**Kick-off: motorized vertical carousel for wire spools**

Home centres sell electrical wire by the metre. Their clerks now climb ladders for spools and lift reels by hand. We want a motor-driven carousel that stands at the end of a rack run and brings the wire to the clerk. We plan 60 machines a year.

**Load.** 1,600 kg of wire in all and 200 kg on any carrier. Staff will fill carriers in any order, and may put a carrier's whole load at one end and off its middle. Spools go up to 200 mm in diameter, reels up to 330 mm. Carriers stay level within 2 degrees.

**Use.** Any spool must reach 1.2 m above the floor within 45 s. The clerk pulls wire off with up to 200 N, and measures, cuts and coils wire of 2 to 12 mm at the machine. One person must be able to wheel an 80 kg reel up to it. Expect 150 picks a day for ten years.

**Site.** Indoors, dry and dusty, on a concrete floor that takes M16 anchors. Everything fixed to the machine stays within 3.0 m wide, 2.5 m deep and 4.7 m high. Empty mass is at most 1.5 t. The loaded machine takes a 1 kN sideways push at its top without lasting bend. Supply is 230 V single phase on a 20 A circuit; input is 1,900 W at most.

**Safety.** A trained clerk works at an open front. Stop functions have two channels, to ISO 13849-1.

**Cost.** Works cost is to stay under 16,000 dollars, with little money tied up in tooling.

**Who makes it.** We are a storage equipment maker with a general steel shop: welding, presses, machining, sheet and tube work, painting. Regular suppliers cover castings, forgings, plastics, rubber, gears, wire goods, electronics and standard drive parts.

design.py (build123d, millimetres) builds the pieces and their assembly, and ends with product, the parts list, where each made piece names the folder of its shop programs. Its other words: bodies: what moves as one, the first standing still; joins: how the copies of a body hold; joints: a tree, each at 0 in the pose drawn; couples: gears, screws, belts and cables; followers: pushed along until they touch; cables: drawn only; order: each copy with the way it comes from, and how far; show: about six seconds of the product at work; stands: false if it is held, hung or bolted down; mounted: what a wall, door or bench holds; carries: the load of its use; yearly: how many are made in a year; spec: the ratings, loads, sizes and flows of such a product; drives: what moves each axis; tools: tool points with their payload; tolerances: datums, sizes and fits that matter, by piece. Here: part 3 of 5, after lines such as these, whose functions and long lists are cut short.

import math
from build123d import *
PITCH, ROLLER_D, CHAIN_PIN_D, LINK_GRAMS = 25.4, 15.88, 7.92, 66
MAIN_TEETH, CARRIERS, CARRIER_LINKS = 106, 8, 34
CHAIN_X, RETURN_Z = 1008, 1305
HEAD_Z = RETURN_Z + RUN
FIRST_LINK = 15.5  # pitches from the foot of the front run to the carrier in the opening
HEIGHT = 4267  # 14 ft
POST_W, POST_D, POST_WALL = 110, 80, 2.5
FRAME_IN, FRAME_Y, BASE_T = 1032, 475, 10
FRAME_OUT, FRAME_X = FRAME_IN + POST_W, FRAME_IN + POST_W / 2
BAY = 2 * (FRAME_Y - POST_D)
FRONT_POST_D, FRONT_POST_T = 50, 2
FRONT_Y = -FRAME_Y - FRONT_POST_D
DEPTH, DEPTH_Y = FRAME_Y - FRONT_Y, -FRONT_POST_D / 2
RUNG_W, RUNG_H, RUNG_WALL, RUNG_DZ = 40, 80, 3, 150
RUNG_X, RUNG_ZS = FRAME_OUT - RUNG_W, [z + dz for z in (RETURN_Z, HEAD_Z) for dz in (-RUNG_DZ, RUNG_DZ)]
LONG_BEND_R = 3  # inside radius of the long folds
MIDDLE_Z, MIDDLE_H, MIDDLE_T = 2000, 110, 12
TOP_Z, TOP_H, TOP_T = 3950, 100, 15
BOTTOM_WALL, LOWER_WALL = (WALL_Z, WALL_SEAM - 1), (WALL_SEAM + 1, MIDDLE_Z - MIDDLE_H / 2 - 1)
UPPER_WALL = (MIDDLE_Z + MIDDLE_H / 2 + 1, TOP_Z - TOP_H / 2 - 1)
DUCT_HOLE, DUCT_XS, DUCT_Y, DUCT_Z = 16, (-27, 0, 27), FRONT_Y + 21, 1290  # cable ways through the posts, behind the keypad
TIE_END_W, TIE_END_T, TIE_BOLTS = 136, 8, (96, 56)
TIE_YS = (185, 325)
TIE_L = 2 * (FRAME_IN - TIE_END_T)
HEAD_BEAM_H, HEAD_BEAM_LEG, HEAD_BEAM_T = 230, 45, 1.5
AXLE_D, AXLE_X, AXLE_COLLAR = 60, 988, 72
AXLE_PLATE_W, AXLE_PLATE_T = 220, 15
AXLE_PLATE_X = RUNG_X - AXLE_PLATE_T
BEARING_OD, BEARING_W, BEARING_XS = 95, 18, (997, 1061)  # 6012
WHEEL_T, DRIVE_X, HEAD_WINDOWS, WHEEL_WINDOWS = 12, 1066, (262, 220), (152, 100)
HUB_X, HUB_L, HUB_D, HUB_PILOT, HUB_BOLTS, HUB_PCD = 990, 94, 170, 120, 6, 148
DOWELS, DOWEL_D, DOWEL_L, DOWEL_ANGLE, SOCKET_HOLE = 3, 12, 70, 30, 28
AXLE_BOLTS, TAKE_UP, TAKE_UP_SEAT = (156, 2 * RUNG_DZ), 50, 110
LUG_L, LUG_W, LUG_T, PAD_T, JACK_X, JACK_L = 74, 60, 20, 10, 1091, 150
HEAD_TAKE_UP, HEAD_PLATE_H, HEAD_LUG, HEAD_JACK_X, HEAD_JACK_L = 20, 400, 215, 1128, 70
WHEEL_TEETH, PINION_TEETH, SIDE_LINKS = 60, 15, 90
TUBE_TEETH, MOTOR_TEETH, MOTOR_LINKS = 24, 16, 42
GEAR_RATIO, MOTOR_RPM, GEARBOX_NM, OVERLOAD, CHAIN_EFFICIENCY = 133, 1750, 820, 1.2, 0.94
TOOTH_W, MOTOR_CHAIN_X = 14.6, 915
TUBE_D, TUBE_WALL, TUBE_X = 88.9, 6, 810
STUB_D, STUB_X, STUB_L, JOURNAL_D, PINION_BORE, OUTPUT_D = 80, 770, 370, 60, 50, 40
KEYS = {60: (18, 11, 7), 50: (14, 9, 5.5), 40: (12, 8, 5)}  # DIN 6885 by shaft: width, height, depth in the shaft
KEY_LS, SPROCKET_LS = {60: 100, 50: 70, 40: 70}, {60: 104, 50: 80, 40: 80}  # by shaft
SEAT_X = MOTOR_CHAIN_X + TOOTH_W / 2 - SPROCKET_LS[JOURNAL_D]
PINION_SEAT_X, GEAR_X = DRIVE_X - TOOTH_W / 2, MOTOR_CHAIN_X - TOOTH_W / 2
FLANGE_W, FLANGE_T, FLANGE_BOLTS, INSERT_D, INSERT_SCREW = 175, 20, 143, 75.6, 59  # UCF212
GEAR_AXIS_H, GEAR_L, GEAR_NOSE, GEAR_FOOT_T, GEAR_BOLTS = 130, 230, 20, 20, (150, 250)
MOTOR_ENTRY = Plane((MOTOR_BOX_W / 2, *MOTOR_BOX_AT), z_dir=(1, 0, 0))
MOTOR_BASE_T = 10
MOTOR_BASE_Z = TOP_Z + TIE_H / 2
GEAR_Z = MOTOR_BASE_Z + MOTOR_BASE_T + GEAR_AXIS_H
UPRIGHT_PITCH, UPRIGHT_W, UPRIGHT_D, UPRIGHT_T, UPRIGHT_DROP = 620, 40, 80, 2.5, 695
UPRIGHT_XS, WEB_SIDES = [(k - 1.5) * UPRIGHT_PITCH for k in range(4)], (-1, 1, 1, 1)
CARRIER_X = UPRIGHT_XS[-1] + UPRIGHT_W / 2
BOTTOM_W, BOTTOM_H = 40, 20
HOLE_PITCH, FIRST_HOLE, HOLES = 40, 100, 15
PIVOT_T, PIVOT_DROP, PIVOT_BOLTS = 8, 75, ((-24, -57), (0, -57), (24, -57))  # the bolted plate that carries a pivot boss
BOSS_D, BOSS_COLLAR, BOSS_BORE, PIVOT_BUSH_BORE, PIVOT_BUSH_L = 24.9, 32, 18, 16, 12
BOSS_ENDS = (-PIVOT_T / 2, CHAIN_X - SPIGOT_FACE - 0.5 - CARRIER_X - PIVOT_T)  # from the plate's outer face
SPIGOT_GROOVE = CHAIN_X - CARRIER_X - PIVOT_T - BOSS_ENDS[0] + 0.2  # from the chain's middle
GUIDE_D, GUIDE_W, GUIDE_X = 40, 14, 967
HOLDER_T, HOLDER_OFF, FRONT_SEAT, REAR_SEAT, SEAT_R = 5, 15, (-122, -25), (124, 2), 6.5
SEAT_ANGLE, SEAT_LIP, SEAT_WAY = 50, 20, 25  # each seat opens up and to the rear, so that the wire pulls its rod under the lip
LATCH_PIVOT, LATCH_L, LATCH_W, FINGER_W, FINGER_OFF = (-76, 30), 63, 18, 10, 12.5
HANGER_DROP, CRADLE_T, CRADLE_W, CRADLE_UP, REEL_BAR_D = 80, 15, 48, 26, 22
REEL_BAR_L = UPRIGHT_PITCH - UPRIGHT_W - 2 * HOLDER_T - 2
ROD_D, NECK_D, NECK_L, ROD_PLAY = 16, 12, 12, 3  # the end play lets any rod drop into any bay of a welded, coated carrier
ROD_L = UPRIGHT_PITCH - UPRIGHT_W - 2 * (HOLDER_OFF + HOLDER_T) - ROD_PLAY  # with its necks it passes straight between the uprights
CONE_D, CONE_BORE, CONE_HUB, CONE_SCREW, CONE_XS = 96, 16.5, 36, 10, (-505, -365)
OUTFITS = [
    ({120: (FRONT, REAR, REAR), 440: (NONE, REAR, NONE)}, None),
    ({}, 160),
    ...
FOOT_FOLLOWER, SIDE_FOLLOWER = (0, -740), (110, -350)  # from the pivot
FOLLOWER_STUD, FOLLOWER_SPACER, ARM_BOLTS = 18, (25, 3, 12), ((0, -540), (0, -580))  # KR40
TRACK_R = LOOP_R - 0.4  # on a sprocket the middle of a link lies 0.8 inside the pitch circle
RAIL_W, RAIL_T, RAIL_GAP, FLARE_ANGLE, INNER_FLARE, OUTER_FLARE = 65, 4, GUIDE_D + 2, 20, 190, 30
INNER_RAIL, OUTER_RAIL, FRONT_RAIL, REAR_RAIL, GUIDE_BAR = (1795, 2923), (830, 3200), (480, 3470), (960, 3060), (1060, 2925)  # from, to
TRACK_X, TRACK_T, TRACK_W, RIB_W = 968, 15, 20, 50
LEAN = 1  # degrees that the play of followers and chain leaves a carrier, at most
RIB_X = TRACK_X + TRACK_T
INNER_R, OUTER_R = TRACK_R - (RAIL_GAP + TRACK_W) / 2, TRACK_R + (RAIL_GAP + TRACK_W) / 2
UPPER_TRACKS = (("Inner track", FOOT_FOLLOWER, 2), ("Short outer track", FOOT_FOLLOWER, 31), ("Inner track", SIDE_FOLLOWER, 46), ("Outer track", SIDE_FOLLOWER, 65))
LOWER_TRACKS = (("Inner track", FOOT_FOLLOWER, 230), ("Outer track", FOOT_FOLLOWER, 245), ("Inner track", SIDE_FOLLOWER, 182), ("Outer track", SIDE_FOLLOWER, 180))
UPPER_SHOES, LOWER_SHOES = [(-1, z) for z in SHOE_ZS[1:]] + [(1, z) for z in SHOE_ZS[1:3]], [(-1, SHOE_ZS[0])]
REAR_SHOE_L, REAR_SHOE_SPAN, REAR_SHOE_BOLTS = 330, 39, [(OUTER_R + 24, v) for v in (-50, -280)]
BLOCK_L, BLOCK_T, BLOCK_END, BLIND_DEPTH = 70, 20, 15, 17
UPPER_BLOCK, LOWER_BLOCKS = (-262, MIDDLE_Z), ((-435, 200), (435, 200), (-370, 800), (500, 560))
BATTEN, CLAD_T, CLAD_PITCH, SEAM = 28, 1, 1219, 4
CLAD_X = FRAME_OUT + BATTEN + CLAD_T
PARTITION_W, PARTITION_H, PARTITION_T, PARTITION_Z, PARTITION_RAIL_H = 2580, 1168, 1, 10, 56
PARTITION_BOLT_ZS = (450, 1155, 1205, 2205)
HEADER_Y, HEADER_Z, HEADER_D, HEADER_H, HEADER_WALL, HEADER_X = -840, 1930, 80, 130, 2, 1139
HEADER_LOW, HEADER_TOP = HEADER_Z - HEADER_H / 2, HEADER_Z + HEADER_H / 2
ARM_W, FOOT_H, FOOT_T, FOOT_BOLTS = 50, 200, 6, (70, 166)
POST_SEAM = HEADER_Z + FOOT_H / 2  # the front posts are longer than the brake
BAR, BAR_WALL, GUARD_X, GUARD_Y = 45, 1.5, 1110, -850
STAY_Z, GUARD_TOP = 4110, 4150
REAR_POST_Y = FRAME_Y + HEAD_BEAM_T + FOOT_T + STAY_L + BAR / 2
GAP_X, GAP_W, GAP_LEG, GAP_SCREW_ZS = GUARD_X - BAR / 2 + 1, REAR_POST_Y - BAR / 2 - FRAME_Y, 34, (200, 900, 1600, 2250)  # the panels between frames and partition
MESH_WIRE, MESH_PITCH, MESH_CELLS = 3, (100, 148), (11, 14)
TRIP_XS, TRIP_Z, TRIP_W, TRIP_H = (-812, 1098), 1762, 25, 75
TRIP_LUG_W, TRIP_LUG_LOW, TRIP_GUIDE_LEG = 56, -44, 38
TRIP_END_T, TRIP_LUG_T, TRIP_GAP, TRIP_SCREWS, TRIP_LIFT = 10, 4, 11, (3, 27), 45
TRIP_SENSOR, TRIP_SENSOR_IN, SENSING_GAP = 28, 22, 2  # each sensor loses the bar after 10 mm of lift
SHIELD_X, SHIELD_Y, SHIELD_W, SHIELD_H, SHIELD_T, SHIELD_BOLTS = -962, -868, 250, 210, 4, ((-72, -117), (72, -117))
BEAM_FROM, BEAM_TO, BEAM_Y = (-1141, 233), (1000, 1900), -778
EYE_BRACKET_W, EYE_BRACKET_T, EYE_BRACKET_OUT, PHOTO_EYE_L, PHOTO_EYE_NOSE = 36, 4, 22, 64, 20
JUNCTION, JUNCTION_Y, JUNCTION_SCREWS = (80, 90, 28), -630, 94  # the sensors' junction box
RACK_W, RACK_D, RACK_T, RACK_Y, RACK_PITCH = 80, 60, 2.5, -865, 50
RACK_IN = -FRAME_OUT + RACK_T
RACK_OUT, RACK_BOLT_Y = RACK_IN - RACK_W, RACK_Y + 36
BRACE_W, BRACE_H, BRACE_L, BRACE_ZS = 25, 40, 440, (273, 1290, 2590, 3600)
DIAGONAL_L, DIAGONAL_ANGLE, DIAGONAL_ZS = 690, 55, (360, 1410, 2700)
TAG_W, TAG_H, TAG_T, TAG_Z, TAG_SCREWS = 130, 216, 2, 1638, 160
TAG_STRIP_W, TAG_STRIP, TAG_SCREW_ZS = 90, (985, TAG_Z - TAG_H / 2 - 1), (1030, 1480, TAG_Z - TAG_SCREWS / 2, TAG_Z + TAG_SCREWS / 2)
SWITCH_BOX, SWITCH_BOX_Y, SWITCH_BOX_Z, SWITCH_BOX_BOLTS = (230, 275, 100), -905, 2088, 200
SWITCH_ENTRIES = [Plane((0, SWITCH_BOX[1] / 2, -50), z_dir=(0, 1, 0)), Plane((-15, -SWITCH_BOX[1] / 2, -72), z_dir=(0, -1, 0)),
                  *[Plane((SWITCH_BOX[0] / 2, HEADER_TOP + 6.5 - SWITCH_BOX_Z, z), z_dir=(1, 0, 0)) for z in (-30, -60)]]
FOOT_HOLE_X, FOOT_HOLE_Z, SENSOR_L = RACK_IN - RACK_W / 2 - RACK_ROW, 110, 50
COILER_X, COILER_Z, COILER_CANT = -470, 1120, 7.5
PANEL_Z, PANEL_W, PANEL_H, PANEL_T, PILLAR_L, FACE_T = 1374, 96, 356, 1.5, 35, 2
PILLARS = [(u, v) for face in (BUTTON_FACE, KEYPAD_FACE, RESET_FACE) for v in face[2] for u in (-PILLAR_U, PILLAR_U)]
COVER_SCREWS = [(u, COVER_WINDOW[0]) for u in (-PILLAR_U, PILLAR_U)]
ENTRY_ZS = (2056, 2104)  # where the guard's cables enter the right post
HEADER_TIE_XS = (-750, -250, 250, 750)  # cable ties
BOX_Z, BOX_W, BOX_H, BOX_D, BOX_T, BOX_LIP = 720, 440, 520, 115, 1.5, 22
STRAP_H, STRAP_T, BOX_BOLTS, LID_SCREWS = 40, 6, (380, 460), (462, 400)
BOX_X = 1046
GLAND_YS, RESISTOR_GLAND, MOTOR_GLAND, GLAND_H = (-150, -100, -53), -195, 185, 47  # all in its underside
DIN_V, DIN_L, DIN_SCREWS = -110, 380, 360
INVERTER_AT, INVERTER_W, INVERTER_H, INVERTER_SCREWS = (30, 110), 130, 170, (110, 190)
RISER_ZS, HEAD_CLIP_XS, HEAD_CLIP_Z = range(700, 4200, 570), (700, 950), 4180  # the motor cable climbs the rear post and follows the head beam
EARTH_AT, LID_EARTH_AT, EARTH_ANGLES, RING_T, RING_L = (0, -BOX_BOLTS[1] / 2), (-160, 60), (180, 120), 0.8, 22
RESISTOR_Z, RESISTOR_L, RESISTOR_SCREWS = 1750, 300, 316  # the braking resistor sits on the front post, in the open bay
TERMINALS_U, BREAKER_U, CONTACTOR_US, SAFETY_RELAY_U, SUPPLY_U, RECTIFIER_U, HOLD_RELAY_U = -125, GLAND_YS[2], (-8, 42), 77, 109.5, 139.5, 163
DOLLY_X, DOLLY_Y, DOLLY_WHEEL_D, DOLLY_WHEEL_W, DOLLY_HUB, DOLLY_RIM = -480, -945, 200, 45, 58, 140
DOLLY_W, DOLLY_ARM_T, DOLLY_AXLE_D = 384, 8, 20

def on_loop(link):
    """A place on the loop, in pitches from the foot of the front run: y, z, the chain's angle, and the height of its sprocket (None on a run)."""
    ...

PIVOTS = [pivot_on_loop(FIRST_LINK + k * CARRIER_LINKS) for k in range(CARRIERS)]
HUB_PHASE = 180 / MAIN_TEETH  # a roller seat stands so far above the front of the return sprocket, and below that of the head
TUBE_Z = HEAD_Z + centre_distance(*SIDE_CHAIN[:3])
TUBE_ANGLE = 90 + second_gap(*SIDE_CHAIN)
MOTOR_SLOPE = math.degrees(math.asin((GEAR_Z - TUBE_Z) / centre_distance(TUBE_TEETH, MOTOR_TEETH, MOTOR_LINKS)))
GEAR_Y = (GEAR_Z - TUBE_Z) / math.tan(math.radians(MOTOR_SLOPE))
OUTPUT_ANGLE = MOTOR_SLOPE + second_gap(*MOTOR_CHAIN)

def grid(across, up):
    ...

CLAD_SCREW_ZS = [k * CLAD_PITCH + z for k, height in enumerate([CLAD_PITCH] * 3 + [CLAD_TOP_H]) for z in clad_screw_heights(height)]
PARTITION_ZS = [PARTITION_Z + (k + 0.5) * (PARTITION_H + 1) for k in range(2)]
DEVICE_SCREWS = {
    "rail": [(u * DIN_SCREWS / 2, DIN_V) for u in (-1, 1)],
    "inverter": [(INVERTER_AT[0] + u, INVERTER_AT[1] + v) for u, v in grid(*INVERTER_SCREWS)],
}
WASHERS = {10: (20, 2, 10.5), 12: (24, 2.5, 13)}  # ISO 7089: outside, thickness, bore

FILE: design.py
def make_wheel_centre():
    with BuildPart() as centre, Locations((0, 0, DOLLY_HUB / 2)):
        Cylinder(DOLLY_RIM / 2, DOLLY_WHEEL_W)
        Cylinder(DOLLY_RIM / 2 - 6, DOLLY_WHEEL_W, mode=Mode.SUBTRACT)
        Cylinder(DOLLY_RIM / 2 - 3, 5)
        with PolarLocations(DOLLY_RIM / 4 + 4, 6):
            Box(DOLLY_RIM / 2 - 14, 5, 32)
        Cylinder(21, DOLLY_HUB)
        Hole(DOLLY_AXLE_D / 2 + 0.15)
    return centre.part


def make_wheel_tyre():
    with BuildPart() as tyre, Locations((0, 0, DOLLY_HUB / 2)):
        Cylinder(DOLLY_WHEEL_D / 2, DOLLY_WHEEL_W)
        fillet(tyre.edges().filter_by(GeomType.CIRCLE), 12)
        Hole(DOLLY_RIM / 2)
    return tyre.part


# ---------------------------------------------------------------- placing the copies

RIGHT, LEFT, BACK, FORE, UP, DOWN = (1, 0, 0), (-1, 0, 0), (0, 1, 0), (0, -1, 0), (0, 0, 1), (0, 0, -1)
SIDES = {"right": 1, "left": -1}
PLACES, BODIES, JOINS, JOINTS, COUPLES, FOLLOWERS = {}, {"frame": []}, [], [], [], []


def at(x, y, z, axis=UP, x_dir=None):
    """A place whose Z runs along axis; on a level axis its Y points up, unless x_dir is given."""
    return Location(Plane((x, y, z), x_dir or (RIGHT if axis[2] else (-axis[1], axis[0], 0)), axis))


def place(piece, locations, body="frame"):
    """Sets copies of a piece on a body, and gives their names."""
    known = PLACES.setdefault(piece, [])
    first = len(known) + 1
    known += locations if isinstance(locations, list) else [locations]
    names = [f"{piece}-{k}" for k in range(first, len(known) + 1)]
    BODIES.setdefault(body, []).extend(names)
    return names


def every(piece):
    return [f"{piece}-{k + 1}" for k in range(len(PLACES[piece]))]


def join(kind, names, hosts):
    """Joins each copy to each host."""
    JOINS.extend([name, host, kind] for name in names for host in hosts)


def pair(kind, names, hosts):
    """Joins each copy to its own host."""
    JOINS.extend([name, host, kind] for name, host in zip(names, hosts))


def joint(name, kind, point, axis, on="frame", moves=None, **more):
    JOINTS.append({"name": name, "type": kind, "on": on, "moves": moves or name, "at": list(point), "axis": list(axis), **more})


def put(names, way=None, travel=100, **how):
    return {"put": names, **({"from": list(way), "travel": travel} if way else {}), **how}


def aside(name, steps, way=None, travel=100, **how):
    """Builds a group on the bench, then puts it in."""
    return [{"group": name, "steps": steps}, put(["@" + name], way, travel, **how)]


def bolted(bolt, nut, face, holes, grip, body="frame", path=None):
    """Bolts with their heads on a face, and their nuts behind the grip; gives the steps."""
    way = Plane(face).z_dir
    bolts = place(bolt, [face * Pos(*hole) for hole in holes], body)
    steps = [put(bolts, path=path) if path else put(bolts, way, 2 * grip + 30)]
    if nut:
        steps.append(put(place(nut, [face * Pos(*hole, -grip) * Rot(180, 0, 0) for hole in holes], body), -way, 25))
    return steps


def slot_bolted(d, length, face, holes, grip=None):
    """Bolts on washers that bridge the slots: with lock nuts behind the grip, or in tapped holes."""
    washers, t = place(f"Washer M{d}", [face * Pos(*hole) for hole in holes]), WASHERS[d][1]
    return [put(washers, Plane(face).z_dir, 2 * length)] + bolted(f"Bolt M{d}x{length}", grip and f"Lock nut M{d}", face * Pos(0, 0, t), holes, t + (grip or 0))


def screwed(screw, face, holes, body="frame", path=None):
    """Screws in tapped holes; those on the drive, the tracks and the pivots get thread locker, as do set screws."""
    return bolted(screw, None, face, holes, 12, body, path)


BOX, PANEL, SWITCH = at(BOX_X, 0, BOX_Z, RIGHT), at(FRAME_X, FRONT_Y, PANEL_Z, FORE), at(RACK_OUT, SWITCH_BOX_Y, SWITCH_BOX_Z, RIGHT)
RESISTOR, JUNCTION_BOX = at(FRAME_X, -BAY / 2, RESISTOR_Z, BACK), at(HEADER_X - ARM_W, JUNCTION_Y, HEADER_Z, LEFT)


def on_wall(x):
    """A plane of the right side, whose X and Y are the machine's y and z."""
    return at(x, 0, 0, RIGHT)


REAR_SHOES = [at(TRACK_X + TRACK_T / 2, SIDE_FOLLOWER[0], z + SIDE_FOLLOWER[1], way, BACK) for z, way in ((HEAD_Z, RIGHT), (RETURN_Z, LEFT))]
SHOE_BOLTS = [tuple((shoe * Pos(*bolt)).position)[1:] for shoe in REAR_SHOES for bolt in REAR_SHOE_BOLTS]
BEAM_WAY = Vector(BEAM_TO[0] - BEAM_FROM[0], 0, BEAM_TO[1] - BEAM_FROM[1]).normalized()
SENDER = at(BEAM_FROM[0], BEAM_Y, BEAM_FROM[1], tuple(BEAM_WAY), tuple(BEAM_WAY.rotate(Axis.Y, 90)))
RECEIVER = at(BEAM_TO[0], BEAM_Y, BEAM_TO[1], tuple(-BEAM_WAY), BACK)
TRIP_ENDS = [at(x, HEADER_Y, TRIP_Z, way) for x, way in zip(TRIP_XS, (LEFT, RIGHT))]
# The faces that carry the trip sensors, and how far they lie from the bar
TRIP_SEATS = [(at(TRIP_XS[0] - TRIP_GAP, HEADER_Y, TRIP_Z - TRIP_SENSOR, RIGHT), TRIP_GAP),
              (at(TRIP_XS[1] + TRIP_GAP - TRIP_SENSOR_IN, HEADER_Y + TRIP_LUG_W / 2 - TRIP_LUG_T, TRIP_Z - TRIP_SENSOR, FORE, UP), (TRIP_LUG_W - TRIP_W) / 2 - TRIP_LUG_T)]


def guide_rails(s, posts, middle_plate):
    """The straight rails on a frame's posts; on the right also the blocks and brackets that take the tracks."""
    def rail(piece, ends, t, u):
        return place(piece, at(s * (FRAME_IN - RAIL_W / 2), t * (TRACK_R + u * RAIL_GAP / 2), sum(ends) / 2, (t * u, 0, 0)))

    if s < 0:
        rails = [name for piece, ends, u in (("Outer guide rail", OUTER_RAIL, 1), ("Inner guide rail", INNER_RAIL, -1)) for t in (-1, 1) for name in rail(piece, ends, t, u)]
        pair("weld", rails, 2 * posts)
        return [put(rails, RIGHT)]
    rails = rail("Front guide rail", FRONT_RAIL, -1, 1) + rail("Outer guide rail", OUTER_RAIL, 1, 1)
    rails += place("Rear guide rail", at(FRAME_IN, SIDE_FOLLOWER[0] + TRACK_R - RAIL_GAP / 2, REAR_RAIL[0], UP, LEFT))
    blocks = place("Guide block", [at(AXLE_X, y + BLOCK_END - BLOCK_L / 2, z, RIGHT) for y, z in (*LOWER_BLOCKS, UPPER_BLOCK)])
    brackets = place("Shoe bracket", [Pos(0, 0, z) for _, z in SHOE_BOLTS])
    pair("weld", rails[:1] + blocks, posts[:1] + 2 * posts + [middle_plate])
    join("weld", rails[1:] + brackets, posts[1:])
    return [put(rails + blocks, LEFT), put(brackets, BACK)]

def side_frame(name, s):
    x, out, inward = s * FRAME_X, (s, 0, 0), (-s, 0, 0)
    base = place("Base plate", Pos(x, DEPTH_Y, 0))
    posts = place("Frame post", [at(x, t * (FRAME_Y - POST_D / 2), BASE_T, UP, (t, 0, 0)) for t in (-1, 1)])
    rungs = place("Frame rung", [at(s * (RUNG_X + RUNG_W / 2), -BAY / 2, z, BACK) for z in RUNG_ZS])
    lug = place("Take-up lug", at(s * JACK_X, 0, RETURN_Z + RUNG_DZ + RUNG_H / 2, UP, out))
    pad = place("Jack pad", Pos(s * (RUNG_X + RUNG_W / 2), 0, HEAD_Z + RUNG_DZ + RUNG_H / 2))
    plates = place("Middle plate", at(s * FRAME_IN, 0, MIDDLE_Z, out)) + place("Top plate", at(s * FRAME_IN, 0, TOP_Z, out))
    walls = [name for piece, (low, _) in (("Bottom wall", BOTTOM_WALL), ("Lower wall", LOWER_WALL), ("Upper wall", UPPER_WALL))
             for name in place(piece, at(s * FRAME_IN, 0, low, UP, (0, -s, 0)))]
    join("weld", base + rungs + plates + walls, posts)
    pair("weld", lug + pad, rungs[1::2])
    rung_sleeves = place("Rung sleeve", [at(s * RUNG_X, t * AXLE_BOLTS[0] / 2, z, out) for t in (-1, 1) for z in RUNG_ZS])
    post_sleeves = place("Post sleeve", [at(x + u, FRAME_Y, STAY_Z + v, FORE) for u, v in grid(*FOOT_BOLTS)])
    pair("weld", rung_sleeves, 2 * rungs)
    join("weld", post_sleeves, posts[1:])
    steps = [put(base), put(posts, UP), put(rungs, out), put(rung_sleeves, out), put(post_sleeves, BACK), put(lug + pad, UP), put(plates + walls, inward)]
    steps += guide_rails(s, posts, plates[0])

    fronts = place("Control post" if s > 0 else "Front post", Pos(x, FRONT_Y, BASE_T)) + place("Upper front post", Pos(x, FRONT_Y, POST_SEAM))
    front_steps = [put(fronts[:1]), put(fronts[1:], UP)]
    for front, z in zip(2 * fronts, (HEADER_Z, STAY_Z) if s > 0 else (HEADER_Z, STAY_Z, COILER_Z)):
        nuts = place("Weld nut M10", [at(x + u, FRONT_Y + FRONT_POST_T, z + v, BACK) for u, v in grid(*FOOT_BOLTS)])
        join("weld", nuts, [front])
        front_steps.append(put(nuts, BACK))
    if s > 0:
        nuts = place("Clinch nut M4", [at(x + u, FRONT_Y + FRONT_POST_T, PANEL_Z + v, BACK) for u, v in PILLARS + COVER_SCREWS])
        join("press", nuts, fronts[:1])
        front_steps.append(put(nuts, BACK))
    join("weld", fronts, posts[:1])
    steps += aside(f"{name} front post", front_steps, FORE)

    if s > 0:
        battens = place("Cladding batten", [at(FRAME_OUT + BATTEN / 2, DEPTH_Y - t * (DEPTH / 2 - CLAD_T - BATTEN / 2), BASE_T, UP, (t, 0, 0)) for t in (1, -1)])
        pair("weld", battens, [fronts[0], posts[1]])
        straps = place("Enclosure strap", [BOX * Pos(0, v * BOX_BOLTS[1] / 2, -STRAP_T) for v in (-1, 1)])
        pair("weld", straps, walls)
        steps.append(put(battens + straps, out))
    else:
        brace_x, slant = -FRAME_OUT - BRACE_W / 2, tuple(Vector(BACK).rotate(Axis.X, DIAGONAL_ANGLE))
        braces = place("Rack brace", [at(brace_x, RACK_Y + 10, z, BACK) for z in BRACE_ZS])
        braces += place("Rack diagonal", [at(brace_x, RACK_Y + RACK_D / 2, z, slant) for z in DIAGONAL_ZS])
        rack = place("Rack post", Pos(RACK_IN - RACK_W / 2, RACK_Y, 0))
        bracket = place("Photo eye bracket", SENDER)
        join("weld", braces, posts[:1] + rack)
        join("weld", bracket, braces[:1])
        steps += [put(braces, out), put(rack, FORE), put(bracket, DOWN)]
    return aside(f"{name} frame", steps, UP)


def cross_tie(y, z):
    tube = place("Cross tie", at(-TIE_L / 2, y, z, RIGHT))
    ends = place("Tie end", [at(s * TIE_L / 2, y, z, (s, 0, 0)) for s in SIDES.values()])
    join("weld", ends, tube)
    return [put(tube, UP), put(ends, UP)]


def cross_ties():
    steps = aside("middle tie", cross_tie(0, MIDDLE_Z), UP, HEIGHT - MIDDLE_Z)
    bridge = cross_tie(TIE_YS[0], TOP_Z) + cross_tie(TIE_YS[1], TOP_Z)
    base = place("Motor base", Pos(GEAR_X - GEAR_L / 2, GEAR_Y, MOTOR_BASE_Z))
    join("weld", base, every("Cross tie")[-2:])
    steps += aside("motor bridge", bridge + [put(base, UP)], UP, 400)
    for s in SIDES.values():
        holes = [(-s * y + u, z + v) for y, z in [(0, MIDDLE_Z)] + [(y, TOP_Z) for y in TIE_YS] for u, v in grid(*TIE_BOLTS)]
        steps += screwed("Bolt M12x20", at(s * TIE_L / 2, 0, 0, (-s, 0, 0)), holes)
    return steps


def sprocket_station(body, s, z):
    """A stub axle on its sliding plate, and the hub that turns on it. A head's screw sets the side chain, a return's the carrying chain."""
    out, inward, head = (s, 0, 0), (-s, 0, 0), z == HEAD_Z
    bolt_circle = [tuple(hole.position)[:2] for hole in PolarLocations(HUB_PCD / 2, HUB_BOLTS).locations]

    def on_axis(x, way=out):
        return at(s * x, 0, z, way)

    def on_hub(x, way=out):
        return at(s * x, 0, z, way, tuple(Vector(FORE).rotate(Axis.X, HUB_PHASE if head else -HUB_PHASE)))

    plate, axle = place("Head plate" if head else "Take-up plate", on_axis(AXLE_PLATE_X)), place("Stub axle", on_axis(AXLE_X))
    join("weld", axle, plate)
    welding = [put(plate), put(axle, inward)]
    if head:
        lug = place("Take-up lug", at(s * HEAD_JACK_X, 0, z + HEAD_LUG, UP, inward))
        join("weld", lug, plate)
        welding.append(put(lug, UP))
        jack = place("Head jack screw", Pos(s * HEAD_JACK_X, 0, z + RUNG_DZ + RUNG_H / 2 + PAD_T + HEAD_JACK_L))
        lock = place("Nut M20", Pos(s * HEAD_JACK_X, 0, z + HEAD_LUG + LUG_T))
    else:
        jack = place("Take-up screw", Pos(s * JACK_X, 0, z + TAKE_UP_SEAT + JACK_L))
        lock = place("Nut M20", Pos(s * JACK_X, 0, z + RUNG_DZ + RUNG_H / 2 + LUG_T))
    steps = aside(f"{body} axle", welding, inward, 200) + slot_bolted(12, 80, on_axis(AXLE_PLATE_X, inward), grid(*AXLE_BOLTS), AXLE_PLATE_T + RUNG_W)
    steps += aside(f"{body} screw", [put(jack), put(lock, DOWN, JACK_L)], UP, 110)

    hub, bearings = place("Sprocket hub", on_hub(HUB_X), body), []
    for x in reversed(BEARING_XS):
        outer, inner = place("Bearing outer ring", on_axis(x), body), place("Bearing inner ring", on_axis(x))
        join("press", outer, hub)
        join("press", inner, axle)
        bearings.append(put(outer + inner, inward))
    bearings.insert(1, put(place("Bearing spacer", on_axis(BEARING_XS[0] + BEARING_W)), inward))
    bearings.append(put(place("Bore circlip", on_axis(BEARING_XS[0], inward), body), inward, 20))
    wheels = [put(place("Head sprocket" if head else "Return sprocket", on_hub(CHAIN_X), body), inward)]
    wheels += screwed("Bolt M10x30", on_hub(CHAIN_X - WHEEL_T / 2, inward), bolt_circle, body)
    if head:
        wheels.append(put(place("Drive wheel", on_hub(DRIVE_X), body), out))
        wheels += screwed("Bolt M10x30", on_hub(DRIVE_X + WHEEL_T / 2), bolt_circle, body)
        dowels = place("Dowel", [on_hub(CHAIN_X - WHEEL_T / 2) * spot for spot in PolarLocations(HUB_PCD / 2, DOWELS, DOWEL_ANGLE).locations], body)
        join("press", dowels, hub)
        wheels.append(put(dowels, inward))
    fitting = wheels + bearings if head else bearings + wheels  # a head is reamed, cleaned and dowelled before its bearings go in
    joint("main" if body == "right head" else body, "hinge", (s * CHAIN_X, 0, z), LEFT, moves=body)
    return steps + aside(f"{body} hub", [put(hub)] + fitting, inward, 120) + [put(place("Axle circlip", on_axis(BEARING_XS[0], inward)), inward, 20)]


def keyed_sprocket(piece, seat, bore, body):
    """A sprocket slid over its key, and the set screw that bears on the key."""
    width, height, depth = KEYS[bore]
    plane = Plane(seat)
    return [put(place(piece, seat, body), (math.copysign(1, plane.origin.X), 0, 0), STUB_L),
            put(place("Set screw", seat * at(bore / 2 - depth + height + 10, 0, SPROCKET_LS[bore] / 2, RIGHT), body), plane.x_dir, 30)]


def torque_tube():
    body, key_way = "torque tube", tuple(Vector(BACK).rotate(Axis.X, TUBE_ANGLE))

    def on_axis(x, way):
        return at(x, 0, TUBE_Z, way, key_way)

    tube = place("Torque tube", on_axis(-TUBE_X, RIGHT), body)
    stubs = place("Tube stub", [on_axis(STUB_X, RIGHT), on_axis(-STUB_X, LEFT)], body)
    join("weld", stubs, tube)  # in a jig that holds their keyways in line
    steps, bolts = [put(tube), put(stubs[:1], RIGHT), put(stubs[1:], LEFT)], []
    for s in SIDES.values():
        out, inward = (s, 0, 0), (-s, 0, 0)
        if s > 0:
            steps.append(put(place("Key 18x11", on_axis(SEAT_X + SPROCKET_LS[JOURNAL_D] / 2, out), body), key_way, 20))
            steps += keyed_sprocket("Tube sprocket", on_axis(MOTOR_CHAIN_X, inward), JOURNAL_D, body)
        insert = place("Flange bearing insert", at(s * FRAME_IN, 0, TUBE_Z, inward), body)
        steps.append(put(place("Flange bearing housing", at(s * FRAME_IN, 0, TUBE_Z, inward)) + insert, out, 190))
        steps.append(put(place("Set screw", at(s * (FRAME_IN - INSERT_SCREW), -s * (JOURNAL_D / 2 + 10), TUBE_Z, (0, -s, 0)), body), (0, -s, 0), 20))
        steps.append(put(place("Key 14x9", on_axis(s * (PINION_SEAT_X + SPROCKET_LS[PINION_BORE] / 2), out), body), key_way, 20))
        steps += keyed_sprocket("Pinion", on_axis(s * DRIVE_X, out), PINION_BORE, body)
        bolts += screwed("Bolt M16x35", at(s * (FRAME_IN - FLANGE_T), 0, TUBE_Z, inward), grid(FLANGE_BOLTS, FLANGE_BOLTS), path=[[-70 * s, 0, 0], [0, 0, 400]])
    joint(body, "hinge", (0, 0, TUBE_Z), LEFT)
    return aside(body, steps, UP, 320) + bolts


def gearmotor():
    seat, key_way = at(GEAR_X, GEAR_Y, GEAR_Z, RIGHT), tuple(Vector(BACK).rotate(Axis.X, OUTPUT_ANGLE))
    unit = [name for piece in ("Gearbox case", "Motor stator", "Motor brake", "Motor cowl") for name in place(piece, seat)]
    unit += place("Motor rotor", seat, "motor rotor") + place("Gearbox shaft", at(GEAR_X, GEAR_Y, GEAR_Z, RIGHT, key_way), "gearbox output")
    sprocket = keyed_sprocket("Motor sprocket", at(MOTOR_CHAIN_X, GEAR_Y, GEAR_Z, RIGHT, key_way), OUTPUT_D, "gearbox output")
    for body in ("gearbox output", "motor rotor"):
        joint(body, "hinge", seat.position, LEFT)
    steps = aside("gearmotor", [put(unit), put(place("Cable gland", seat * MOTOR_ENTRY.location), BACK, 30)] + sprocket, UP, 300)
    return steps + slot_bolted(12, 50, at(GEAR_X - GEAR_L / 2, GEAR_Y, MOTOR_BASE_Z, DOWN), grid(*GEAR_BOLTS), GEAR_FOOT_T + MOTOR_BASE_T)


def chain_couple(follows, drive, between, chain, **more):
    COUPLES.append({"follows": follows, "drive": drive, "between": between, "belt": chain, **more})


def chains():
    carrying = place("Carrying chain", [at(s * CHAIN_X, 0, RETURN_Z, RIGHT, UP) for s in SIDES.values()])
    side = place("Side chain", [at(s * DRIVE_X, 0, HEAD_Z, RIGHT, UP) for s in SIDES.values()])
    motor = place("Motor chain", at(MOTOR_CHAIN_X, 0, TUBE_Z, RIGHT) * Rot(0, 0, MOTOR_SLOPE))
    chain_couple("torque tube", "main", ["Pinion-1", "Drive wheel-1"], side[0], ratio=WHEEL_TEETH / PINION_TEETH)
    chain_couple("left head", "torque tube", ["Drive wheel-2", "Pinion-2"], side[1], ratio=PINION_TEETH / WHEEL_TEETH)
    chain_couple("right return", "main", ["Return sprocket-1", "Head sprocket-1"], carrying[0], ratio=1)
    chain_couple("left return", "left head", ["Return sprocket-2", "Head sprocket-2"], carrying[1], ratio=1)
    chain_couple("gearbox output", "torque tube", ["Motor sprocket-1", "Tube sprocket-1"], motor[0], ratio=TUBE_TEETH / MOTOR_TEETH)
    COUPLES.append({"follows": "motor rotor", "drive": "gearbox output", "ratio": GEAR_RATIO, "between": ["Motor rotor-1", "Gearbox shaft-1"], "unit": True})
    return [put(carrying + side + motor, in_place="wound")]


def track_set(name, axle_z, curves, shoes, bars=()):
    """Tracks welded on their frame, in a jig that holds their gaps."""
    frame, face = place(f"{name} track frame", on_wall(RIB_X)), on_wall(TRACK_X)
    tracks = [copy for piece, (y, z), start in curves for copy in place(piece, face * Pos(y, axle_z + z) * Rot(0, 0, start))]
    tracks += place("Guide shoe", [face * Pos(t * INNER_R, z) for t, z in shoes]) + list(bars)
    join("weld", tracks, frame)
    return aside(f"{name.lower()} tracks", [put(frame), put(tracks, LEFT)], LEFT)


def stabiliser_tracks():
    """The upper tracks move with the head axle. The lower ones and the rear shoes are set to the followers whenever a chain is tensioned."""
    bar = place("Guide bar", on_wall(TRACK_X) * Pos(SIDE_FOLLOWER[0] - INNER_R, sum(GUIDE_BAR) / 2))
    steps = track_set("Upper", HEAD_Z, UPPER_TRACKS, UPPER_SHOES, bar) + track_set("Lower", RETURN_Z, LOWER_TRACKS, LOWER_SHOES)
    steps += slot_bolted(10, 20, on_wall(RIB_X) * Rot(0, 180, 0), [(-y, z) for y, z in ((0, HEAD_Z), (0, RETURN_Z), UPPER_BLOCK, *LOWER_BLOCKS)])
    steps.append(put(place("Rear shoe", REAR_SHOES), LEFT))
    return steps + slot_bolted(10, 30, on_wall(TRACK_X) * Rot(0, 180, 0), [(-y, z) for y, z in SHOE_BOLTS])


# The uprights' faces that look into a bay: x, and the way they look
BAY_FACES = [(x + s * UPRIGHT_W / 2, s) for x in UPRIGHT_XS for s in (-1, 1)][1:-1]
BAY_XS = [x + UPRIGHT_PITCH / 2 for x in UPRIGHT_XS[:-1]]
ROD_PATH = [list(Vector(0, SEAT_WAY, 0).rotate(Axis.X, SEAT_ANGLE)), [0, 0, 45]]


def latched_rod(axis, bay, carrier_body, cones):
    """A front rod turns with its spools under the latches; a pair of cones grips a spool with a wide bore."""
    body = "coned rod" if cones else f"front rod {len(PLACES['Spool rod']) + 1}"
    joint(body, "hinge", (axis * Pos(BAY_XS[bay], 0, 0)).position, RIGHT, carrier_body)
    rod = place("Spool rod", axis * at(BAY_XS[bay], 0, 0, RIGHT), body)
    if not cones:
        return [put(rod, path=ROD_PATH)]
    steps = [put(rod)]
    for x, s in zip(CONE_XS, (1, -1)):
        seat = axis * at(x, 0, 0, (s, 0, 0), DOWN)
        steps += [put(place("Spool cone", seat, body), (-s, 0, 0), ROD_L), put(place("Thumb screw M5x12", seat * at(ROD_D / 2 + 12, 0, CONE_SCREW, RIGHT), body), DOWN, 20)]
    return aside(body, steps, path=ROD_PATH)


def holder_row(row, bays, body, cones):
    """Six holders, the rods that lie in them, and the latches over their front seats."""
    faces = [row * at(x + s * HOLDER_OFF, 0, 0, RIGHT) for x, s in BAY_FACES]
    spacers = place("Holder spacer", [row * at(x + s * HOLDER_OFF / 2, 0, 0, RIGHT) for x, s in BAY_FACES], body)
    holders = place("Spool holder", [face * Pos(0, 0, s * HOLDER_T / 2) for face, (_, s) in zip(faces, BAY_FACES)], body)
    steps = bolt_row(row, body, [put(spacers, FORE), put(holders, FORE, 300)], HOLDER_OFF + HOLDER_T, (80, 100))
    for bay, seats in enumerate(bays):
        for y, z in seats:
            axis = row * Pos(0, y, z - SEAT_R + NECK_D / 2)
            if (y, z) == FRONT_SEAT:
                steps += latched_rod(axis, bay, body, cones)
                continue
            rod = place("Spool rod", axis * at(BAY_XS[bay], 0, 0, RIGHT), body)
            join("rests", rod, holders[2 * bay:2 * bay + 2])
            steps.append(put(rod, path=ROD_PATH))
    latches = [face * Pos(*LATCH_PIVOT, s * 1.5 * HOLDER_T) * Rot(0, 0, 180 + SEAT_ANGLE) for face, (_, s) in zip(faces, BAY_FACES)]
    steps.append(put(place("Rod latch", latches, body), UP, 60))
    for way in (-1, 1):
        screws = [row * at(x + s * (HOLDER_OFF + 2 * HOLDER_T), *LATCH_PIVOT, (s, 0, 0)) for x, s in BAY_FACES if s == way]
        steps.append(put(place("Thumb screw M5x10", screws, body), (way, 0, 0), 15))
    return steps


def hanger_row(row, body):
    """Six hangers, and three bars for large reels."""
    hangers = place("Reel hanger", [row * at(x + s * HOLDER_T / 2, 0, 0, RIGHT) for x, s in BAY_FACES], body)
    cradles = place("Hanger cradle", [row * at(x + s * (HOLDER_T + CRADLE_T / 2), 0, -HANGER_DROP, RIGHT) for x, s in BAY_FACES], body)
    bars = place("Reel bar", [row * at(x - REEL_BAR_L / 2, 0, -HANGER_DROP, RIGHT) for x in BAY_XS], body)
    pair("weld", cradles, hangers)
    pair("rests", 2 * bars, cradles[::2] + cradles[1::2])
    steps = [step for hanger, cradle in zip(hangers, cradles) for step in aside(hanger.lower(), [put([hanger]), put([cradle], DOWN)], FORE)]
    return bolt_row(row, body, steps, HOLDER_T, (60, 65)) + [put(bars, path=[[0, 0, CRADLE_UP + 12], [0, -100, 0]])]


def bolt_row(row, body, plates, thick, lengths):
    """Sleeves in the uprights, the steps that bring the plates, then the bolts through both. lengths: at an end upright, and at an inner one."""
    steps, holes = [], [(0, v * HOLE_PITCH / 2) for v in (-1, 1)]
    for way in (-1, 1):
        sleeves = [row * at(x - s * UPRIGHT_W / 2, *hole, (s, 0, 0)) for x, s in zip(UPRIGHT_XS, WEB_SIDES) if s == way for hole in holes]
        steps.append(put(place("Holder sleeve", sleeves, body), (-way, 0, 0)))
    steps += plates
    for x in UPRIGHT_XS:
        s, outer_plate = math.copysign(1, x), thick * (abs(x) < UPRIGHT_PITCH)
        face = row * at(x + s * (UPRIGHT_W / 2 + outer_plate), 0, 0, (s, 0, 0))
        steps += bolted(f"Bolt M8x{lengths[outer_plate > 0]}", "Lock nut M8", face, holes, outer_plate + UPRIGHT_W + thick, body)
    return steps


def carrier_pivot(pivot, s, body):
    """A pivot boss on its plate, pushed on to the chain's pin from inside; gives the steps, and those that later bolt the carrier to it."""
    out, inward = (s, 0, 0), (-s, 0, 0)
    face = pivot * at(s * (CARRIER_X + PIVOT_T), 0, 0, out)
    plate, boss = place("Stabiliser arm" if s > 0 else "Pivot plate", face * Pos(0, 0, -PIVOT_T), body), place("Pivot boss", face, body)
    bushes = place("Pivot bush", [face * Pos(0, 0, z) for z in (BOSS_ENDS[0] + 0.5, BOSS_ENDS[1] - 0.5 - PIVOT_BUSH_L)], body)
    join("weld", boss, plate)
    join("press", bushes, boss)
    steps = [put(plate), put(boss, out), put(bushes[:1], inward, 30), put(bushes[1:], out, 30), put(place("Guide roller", pivot * at(s * GUIDE_X, 0, 0, out), body), out),
             put(place("Boss circlip", pivot * at(s * (GUIDE_X + GUIDE_W + 0.25), 0, 0, out), body), out, 60)]
    if s > 0:
        seats = [face * Pos(*spot) for spot in (FOOT_FOLLOWER, SIDE_FOLLOWER)]
        behind = [seat * Pos(0, 0, -PIVOT_T) * Rot(180, 0, 0) for seat in seats]
        steps += [put(place("Cam follower", seats, body), out), put(place("Follower spacer", behind, body), inward, 40),
                  put(place("Follower nut", [seat * Pos(0, 0, FOLLOWER_SPACER[2]) for seat in behind], body), inward, 40)]
    bolts = screwed("Bolt M8x12", pivot * at(s * (CARRIER_X - UPRIGHT_T), 0, 0, inward), PIVOT_BOLTS + ARM_BOLTS * (s > 0), body, path=[[-s * UPRIGHT_PITCH / 2, 0, 0]])
    return aside(f"{body} {plate[0].lower()}", steps, inward), bolts


def carrier(k):
    """The carrier is bolted between its pivots in the front opening, and the chain runs it to its place; its path is given as straight moves"""
    body, link = f"carrier {k + 1}", f"chain attachments {k + 1}"
    (y, z), (angle, sprocket_z) = PIVOTS[k], on_loop(FIRST_LINK + k * CARRIER_LINKS)[2:]
    pivot = Pos(0, y, z)
    beam = place("Carrier beam", pivot * at(-CARRIER_X, 0, 0, RIGHT, FORE), body)
    uprights = place("Carrier upright", [pivot * at(x + s * UPRIGHT_W / 2, 0, 0, UP, (0, s, 0)) for x, s in zip(UPRIGHT_XS, WEB_SIDES)], body)
    rail = place("Carrier bottom rail", pivot * at(-CARRIER_X, 0, -UPRIGHT_DROP - BOTTOM_H / 2, RIGHT), body)
    join("weld", uprights, beam + rail)
    steps = [put(beam), put(uprights, DOWN), put(rail, DOWN)]
    pins = place("Chain attachment", [pivot * at(s * CHAIN_X, 0, 0, (-s, 0, 0)) for s in SIDES.values()], link)
    clips = [put(place("Pin circlip", pivot * at(s * (CHAIN_X - SPIGOT_GROOVE - 0.05), 0, 0, (-s, 0, 0)), link), (-s, 0, 0), 20) for s in SIDES.values()]
    (right_pivot, right_bolts), (left_pivot, left_bolts) = (carrier_pivot(pivot, s, body) for s in SIDES.values())

    rows, hanger_drop = OUTFITS[k]
    for drop, bays in rows.items():
        steps += holder_row(pivot * Pos(0, 0, -drop), bays, body, cones=k == 0 and drop == min(rows))
    if hanger_drop:
        steps += hanger_row(pivot * Pos(0, 0, -hanger_drop), body)

    between = [pins[0], "Head sprocket-1"]
    # Every carrier goes round the whole loop without end; its joint follows only the turn or the run that it is on
    if sprocket_z:
        travel, swing = f"travel round the sprocket {k + 1}", f"carrier pivot in the turn {k + 1}"
        joint(travel, "hinge", (CHAIN_X, 0, sprocket_z), LEFT, moves=link, range=[end - angle % 180 for end in (0, 180)])
        joint(swing, "hinge", (0, y, z), RIGHT, link, body)
        chain_couple(travel, "main", between, "Carrying chain-1", ratio=1)
        # The followers' tracks have the chain's radius, and so turn the carrier back on its pins as a parallel crank would
        COUPLES.append({"follows": swing, "drive": travel, "ratio": 1, "between": [f"Pivot bush-{4 * k + 1}", pins[0]]})
    else:
        travel, swing = f"travel on the straight run {k + 1}", f"carrier pivot on the run {k + 1}"
        joint(travel, "slide", (CHAIN_X, y, z), UP, moves=link, range=[RETURN_Z - z, HEAD_Z - z])
        joint(swing, "hinge", (0, y, z), RIGHT, link, body, range=[-LEAN, LEAN])
        FOLLOWERS.append({"joint": swing, "between": [f"Cam follower-{2 * k + 1}", "Outer guide rail-1" if y > 0 else "Front guide rail-1"], "pushed": True})
        chain_couple(travel, "main", between, "Carrying chain-1", ratio=round(math.cos(math.radians(angle)) * MAIN_TEETH * PITCH / 360, 3))
    under_tie = [[0, -y / 2, 0], [0, 0, -300], [0, -y / 2, 0]] if y > 0 and 0 < z - MIDDLE_Z < UPRIGHT_DROP else []
    hanging = aside(body, steps, path=under_tie + [[0, -1000 - max(y, 0), 0]])
    return [put(pins, in_place="wound")] + right_pivot + left_pivot + clips + hanging + right_bolts + left_bolts  # the pins come with the chain


def carriers():
    steps = [carrier(k) for k in range(CARRIERS)]
    rear_first = sorted(range(CARRIERS), key=lambda k: -PIVOTS[k][0])
    return [step for k in rear_first for step in steps[k]]  # on site they are hung in opposite pairs, to keep the loop balanced


def clipped(screw, seats):
    """P-clips and their screws, on faces that look to the front."""
    return [put(place("Cable clip", seats), FORE, 40), put(place(screw, [seat * Pos(0, 0, 2) for seat in seats]), FORE, 40)]


def enclosure():
    steps = [put(place("Enclosure", BOX))]
    steps += bolted("Cable gland", "Gland nut", BOX * at(0, -BOX_H / 2, GLAND_H, FORE), [(u, 0) for u in (*GLAND_YS, RESISTOR_GLAND, MOTOR_GLAND)], BOX_T)
    floor = BOX * Pos(0, 0, BOX_T)
    rail = place("DIN rail", floor * Pos(0, DIN_V))
    row = [("Terminal blocks", TERMINALS_U), ("Circuit breaker", BREAKER_U), *[("Contactor", u) for u in CONTACTOR_US],
           ("Safety relay", SAFETY_RELAY_U), ("Power supply", SUPPLY_U), ("Brake rectifier", RECTIFIER_U), ("Hold relay", HOLD_RELAY_U)]
    devices = [name for piece, u in row for name in place(piece, floor * Pos(u, DIN_V))]
    join("snap", devices, rail)  # by their own rail clips
    steps.append(put(rail + place("Inverter", floor * Pos(*INVERTER_AT)), RIGHT, BOX_D))
    steps += screwed("Sheet screw", floor * Pos(0, 0, 1), DEVICE_SCREWS["rail"])
    steps += screwed("Sheet screw", floor * Pos(0, 0, 3), DEVICE_SCREWS["inverter"])
    bushes = place("Cable bush", [at(FRAME_X + x, POST_D - FRAME_Y, DUCT_Z, FORE) for x in DUCT_XS])
    join("press", bushes, every("Frame post")[:1])
    steps = aside("enclosure", steps + [put(devices, RIGHT, BOX_D)], RIGHT, 150) + screwed("Bolt M6x12", floor, grid(*BOX_BOLTS))
    steps += [put(bushes + place("Braking resistor", RESISTOR), BACK)] + screwed("Screw M4x8", RESISTOR * Pos(0, 0, 3), [(0, v * RESISTOR_SCREWS / 2) for v in (-1, 1)])
    steps += clipped("Screw M4x8", [at(FRAME_X, BAY / 2, z, FORE) for z in RISER_ZS])
    steps += [put(place("Ring terminal", floor * Pos(*EARTH_AT, k * RING_T) * Rot(0, 0, angle)), RIGHT, BOX_D) for k, angle in enumerate(EARTH_ANGLES)]
    steps.append(put(place("Earth screw", floor * Pos(*EARTH_AT, 2 * RING_T)), RIGHT, BOX_D))  # on bare metal, into the frame
    stud = BOX * Pos(*LID_EARTH_AT, BOX_D)
    lid = [put(place("Enclosure lid", BOX * Pos(0, 0, BOX_D))), put(place("Earth screw", stud * Pos(0, 0, BOX_T)), RIGHT, 20),
           put(place("Ring terminal", stud * Rot(180, 0, 0)), LEFT, 20), put(place("Nut M6", stud * Rot(180, 0, 0) * Pos(0, 0, RING_T)), LEFT, 20)]
    return steps + aside("enclosure lid", lid, RIGHT, 150) + screwed("Sheet screw", BOX * Pos(0, 0, BOX_D + BOX_T), grid(*LID_SCREWS))


def side_cladding():
    seats = [at(CLAD_X, DEPTH_Y, k * CLAD_PITCH, UP, BACK) for k in range(4)]
    steps = [put(place("Cladding panel", seats[:3]) + place("Top cladding panel", seats[3]), RIGHT)]
    for y, way in ((FRONT_Y, FORE), (FRAME_Y, BACK)):
        steps += screwed("Sheet screw", at(FRAME_OUT + BATTEN / 2, y, 0, way), [(0, z) for z in CLAD_SCREW_ZS])
    return steps


def head_beams():
    """The stays' bolts clamp them to the posts."""
    front, rear = place("Head beam", [at(0, FRONT_Y, STAY_Z, FORE), at(0, FRAME_Y, STAY_Z, BACK)])
    return [put([front], FORE)] + aside("rear head beam", [put([rear])] + clipped("Sheet screw", [at(x, FRAME_Y, HEAD_CLIP_Z, FORE, DOWN) for x in HEAD_CLIP_XS]), BACK)


def partition():
    steps, beam = [], FRAME_Y + HEAD_BEAM_T
    steps.append(put(place("Gap panel", [at(s * GAP_X, FRAME_Y + GAP_W / 2, PARTITION_Z, UP, (0, -s, 0)) for s in SIDES.values()]), BACK))
    steps += screwed("Screw M4x8", at(0, FRAME_Y + PARTITION_T, 0, BACK), [(s * GUARD_X, z) for s in (-1, 1) for z in GAP_SCREW_ZS])
    for name, s in SIDES.items():
        post, stay = place("Partition post", Pos(s * GUARD_X, REAR_POST_Y, FOOT_T)), place("Stay", at(s * GUARD_X, beam + FOOT_T, STAY_Z, BACK))
        feet = place("Foot plate", [Pos(s * GUARD_X, REAR_POST_Y + (FOOT_H - BAR) / 2 - FOOT_T, 0), at(s * FRAME_X, beam, STAY_Z, BACK)])
        pair("weld", feet + stay, post + stay + post)
        steps += aside(f"{name} partition post", [put(post), put(stay, FORE), put(feet, DOWN)], BACK)
        steps += bolted("Bolt M10x100", "Nut M10", at(s * FRAME_X, beam + FOOT_T, STAY_Z, BACK), grid(*FOOT_BOLTS), FOOT_T + HEAD_BEAM_T + POST_D)
    back, holes = REAR_POST_Y + BAR / 2, [(s * GUARD_X, z) for s in (-1, 1) for z in PARTITION_BOLT_ZS]
    steps.append(put(place("Partition sleeve", [at(x, back, z, FORE) for x, z in holes]), BACK))
    panels = place("Partition panel", [at(0, back, z, BACK) for z in PARTITION_ZS])
    rail = place("Partition rail", at(0, back, PARTITION_ZS[1] + (PARTITION_H - PARTITION_RAIL_H) / 2 - LONG_BEND_R - PARTITION_T, FORE))
    join("weld", rail, panels[1:])
    steps += [put(panels[:1], BACK)] + aside("upper partition panel", [put(panels[1:]), put(rail, FORE)], BACK)
    return steps + bolted("Bolt M6x60", "Lock nut M6", at(0, back - BAR - PARTITION_T, 0, FORE), holes, BAR + 2 * PARTITION_T)  # through the gap panels too


def nutted(sensor, nut, face, nose, grip):
    """A barrel sensor that stands out of a face by its nose, with a nut on each side of the plate."""
    way, back = Plane(face).z_dir, face * Rot(180, 0, 0)
    return [put(place(sensor, back * Pos(0, 0, -nose)), -way, 30), put(place(nut, face), way, nose + 5), put(place(nut, back * Pos(0, 0, grip)), -way, 45)]

def guard():
    header = place("Guard header", at(-HEADER_X, HEADER_Y, HEADER_Z, RIGHT))
    arms = place("Header arm", [at(s * (HEADER_X - ARM_W / 2), HEADER_Y + HEADER_D / 2, HEADER_Z, BACK) for s in (-1, 1)])
    posts = place("Guard post", [Pos(s * GUARD_X, GUARD_Y, HEADER_TOP) for s in (-1, 1, 0)])
    rail = place("Guard top rail", at(-GUARD_X - BAR / 2, GUARD_Y, GUARD_TOP + BAR / 2, RIGHT))
    stays = place("Stay", [at(s * GUARD_X, GUARD_Y + BAR / 2, STAY_Z, BACK) for s in (-1, 1)])
    foot_seats = [at(s * FRAME_X, y, z, FORE) for y, z in ((FRONT_Y, HEADER_Z), (FRONT_Y - HEAD_BEAM_T, STAY_Z)) for s in (-1, 1)]
    feet = place("Foot plate", foot_seats)
    mesh = place("Guard mesh", [at(s * GUARD_X / 2, GUARD_Y + BAR / 2, HEADER_TOP + MESH_WIRE + MESH_PITCH[1] * MESH_CELLS[1] / 2, BACK) for s in (-1, 1)])
    lugs = place("Trip bar lug", TRIP_ENDS[0] * Pos(0, 0, TRIP_GAP)) + place("Trip bar guide", TRIP_ENDS[1] * Pos(0, 0, TRIP_GAP))
    shield = at(SHIELD_X, SHIELD_Y, HEADER_LOW, FORE)
    hanger, bracket = place("Shield hanger", shield * Pos(0, 0, -2 * SHIELD_T)), place("Photo eye bracket", RECEIVER)
    plug = place("Header plug", at(HEADER_X, HEADER_Y, HEADER_Z, RIGHT))
    join("weld", arms + posts + lugs + hanger + bracket, header)
    join("weld", posts, rail)
    pair("weld", stays + feet + mesh + mesh, posts[:2] + arms + stays + posts + posts[2:])
    join("press", plug, header)
    steps = [put(header), put(arms + bracket, BACK), put(posts, UP), put(rail, UP), put(stays + mesh, BACK), put(feet, BACK), put(lugs + hanger, DOWN), put(plug, RIGHT)]
    steps += [put(place("Trip sensor shield", shield * Pos(0, 0, -SHIELD_T)), DOWN, SHIELD_H)] + bolted("Bolt M10x20", "Nut M10", shield, SHIELD_BOLTS, 2 * SHIELD_T)
    steps += [put(place("Junction box", JUNCTION_BOX), LEFT)] + screwed("Sheet screw", JUNCTION_BOX * Pos(0, 0, 3), [(u * JUNCTION_SCREWS / 2, 0) for u in (-1, 1)])
    steps += nutted("Photo beam sensor", "Photo eye nut", RECEIVER * Pos(0, 0, EYE_BRACKET_T), PHOTO_EYE_NOSE, EYE_BRACKET_T)
    for seat, gap in TRIP_SEATS:
        steps += nutted("Trip sensor", "Sensor nut", seat, gap - SENSING_GAP, TRIP_LUG_T)
    steps = aside("guard", steps, path=[[0, -20, 0], [10, 0, 0], [0, -450, 0]])
    for seat in foot_seats:
        steps += screwed("Bolt M10x20", seat * Pos(0, 0, FOOT_T), grid(*FOOT_BOLTS))
    ties = place("Cable tie", [at(x, GUARD_Y + BAR / 2, HEADER_TOP + MESH_WIRE / 2, RIGHT) for x in HEADER_TIE_XS])
    pair("tie", ties, [mesh[x > 0] for x in HEADER_TIE_XS])
    steps += [put(place("Grommet", [at(FRAME_IN, DUCT_Y, z, RIGHT) for z in ENTRY_ZS]), LEFT, 20), put(ties, in_place="tied")]

    bar = place("Trip bar", at(TRIP_XS[0] + TRIP_END_T, HEADER_Y, TRIP_Z, RIGHT), "trip bar")
    plates = place("Trip bar end", [end * Pos(0, 0, -TRIP_END_T) for end in TRIP_ENDS], "trip bar")
    join("weld", plates, bar)
    steps += aside("trip bar", [put(bar), put(plates, DOWN)], DOWN)
    for end in TRIP_ENDS:
        steps += screwed("Shoulder screw", end, [(0, v) for v in TRIP_SCREWS], "trip bar", path=[list(Plane(end).z_dir * 32), [0, 120, 0]])
    joint("trip bar", "slide", (0, HEADER_Y, TRIP_Z), UP, range=[0, TRIP_LIFT], holds_by="hand")  # whatever a carrier takes up lifts it; it falls back by its weight
    return steps


def rack_fittings():
    seat = at(RACK_OUT - TAG_T, RACK_BOLT_Y, TAG_Z, RIGHT)
    steps = [put(place("Tag", seat) + place("Tag strip", seat) + place("Disconnect switch", SWITCH), LEFT)]
    steps += [put(place("Cable gland", SWITCH * entry.location), Plane(SWITCH * entry.location).z_dir, 30) for entry in SWITCH_ENTRIES]
    steps += bolted("Screw M4x8", "Nut M4", at(RACK_OUT - TAG_T, RACK_BOLT_Y, 0, LEFT), [(0, z) for z in TAG_SCREW_ZS], TAG_T + RACK_T)
    steps += screwed("Bolt M8x16", at(RACK_OUT + RACK_T, RACK_BOLT_Y, SWITCH_BOX_Z, RIGHT), [(0, v * SWITCH_BOX_BOLTS / 2) for v in (-1, 1)],
                     path=[[20, 0, 0], [0, 100, 0], [-200, 0, 0]])
    steps.append(put(place("Grommet", at(FOOT_HOLE_X, RACK_Y, FOOT_HOLE_Z, BACK)), FORE))
    return steps + nutted("Photo beam sender", "Photo eye nut", SENDER * Pos(0, 0, EYE_BRACKET_T), PHOTO_EYE_NOSE, EYE_BRACKET_T)
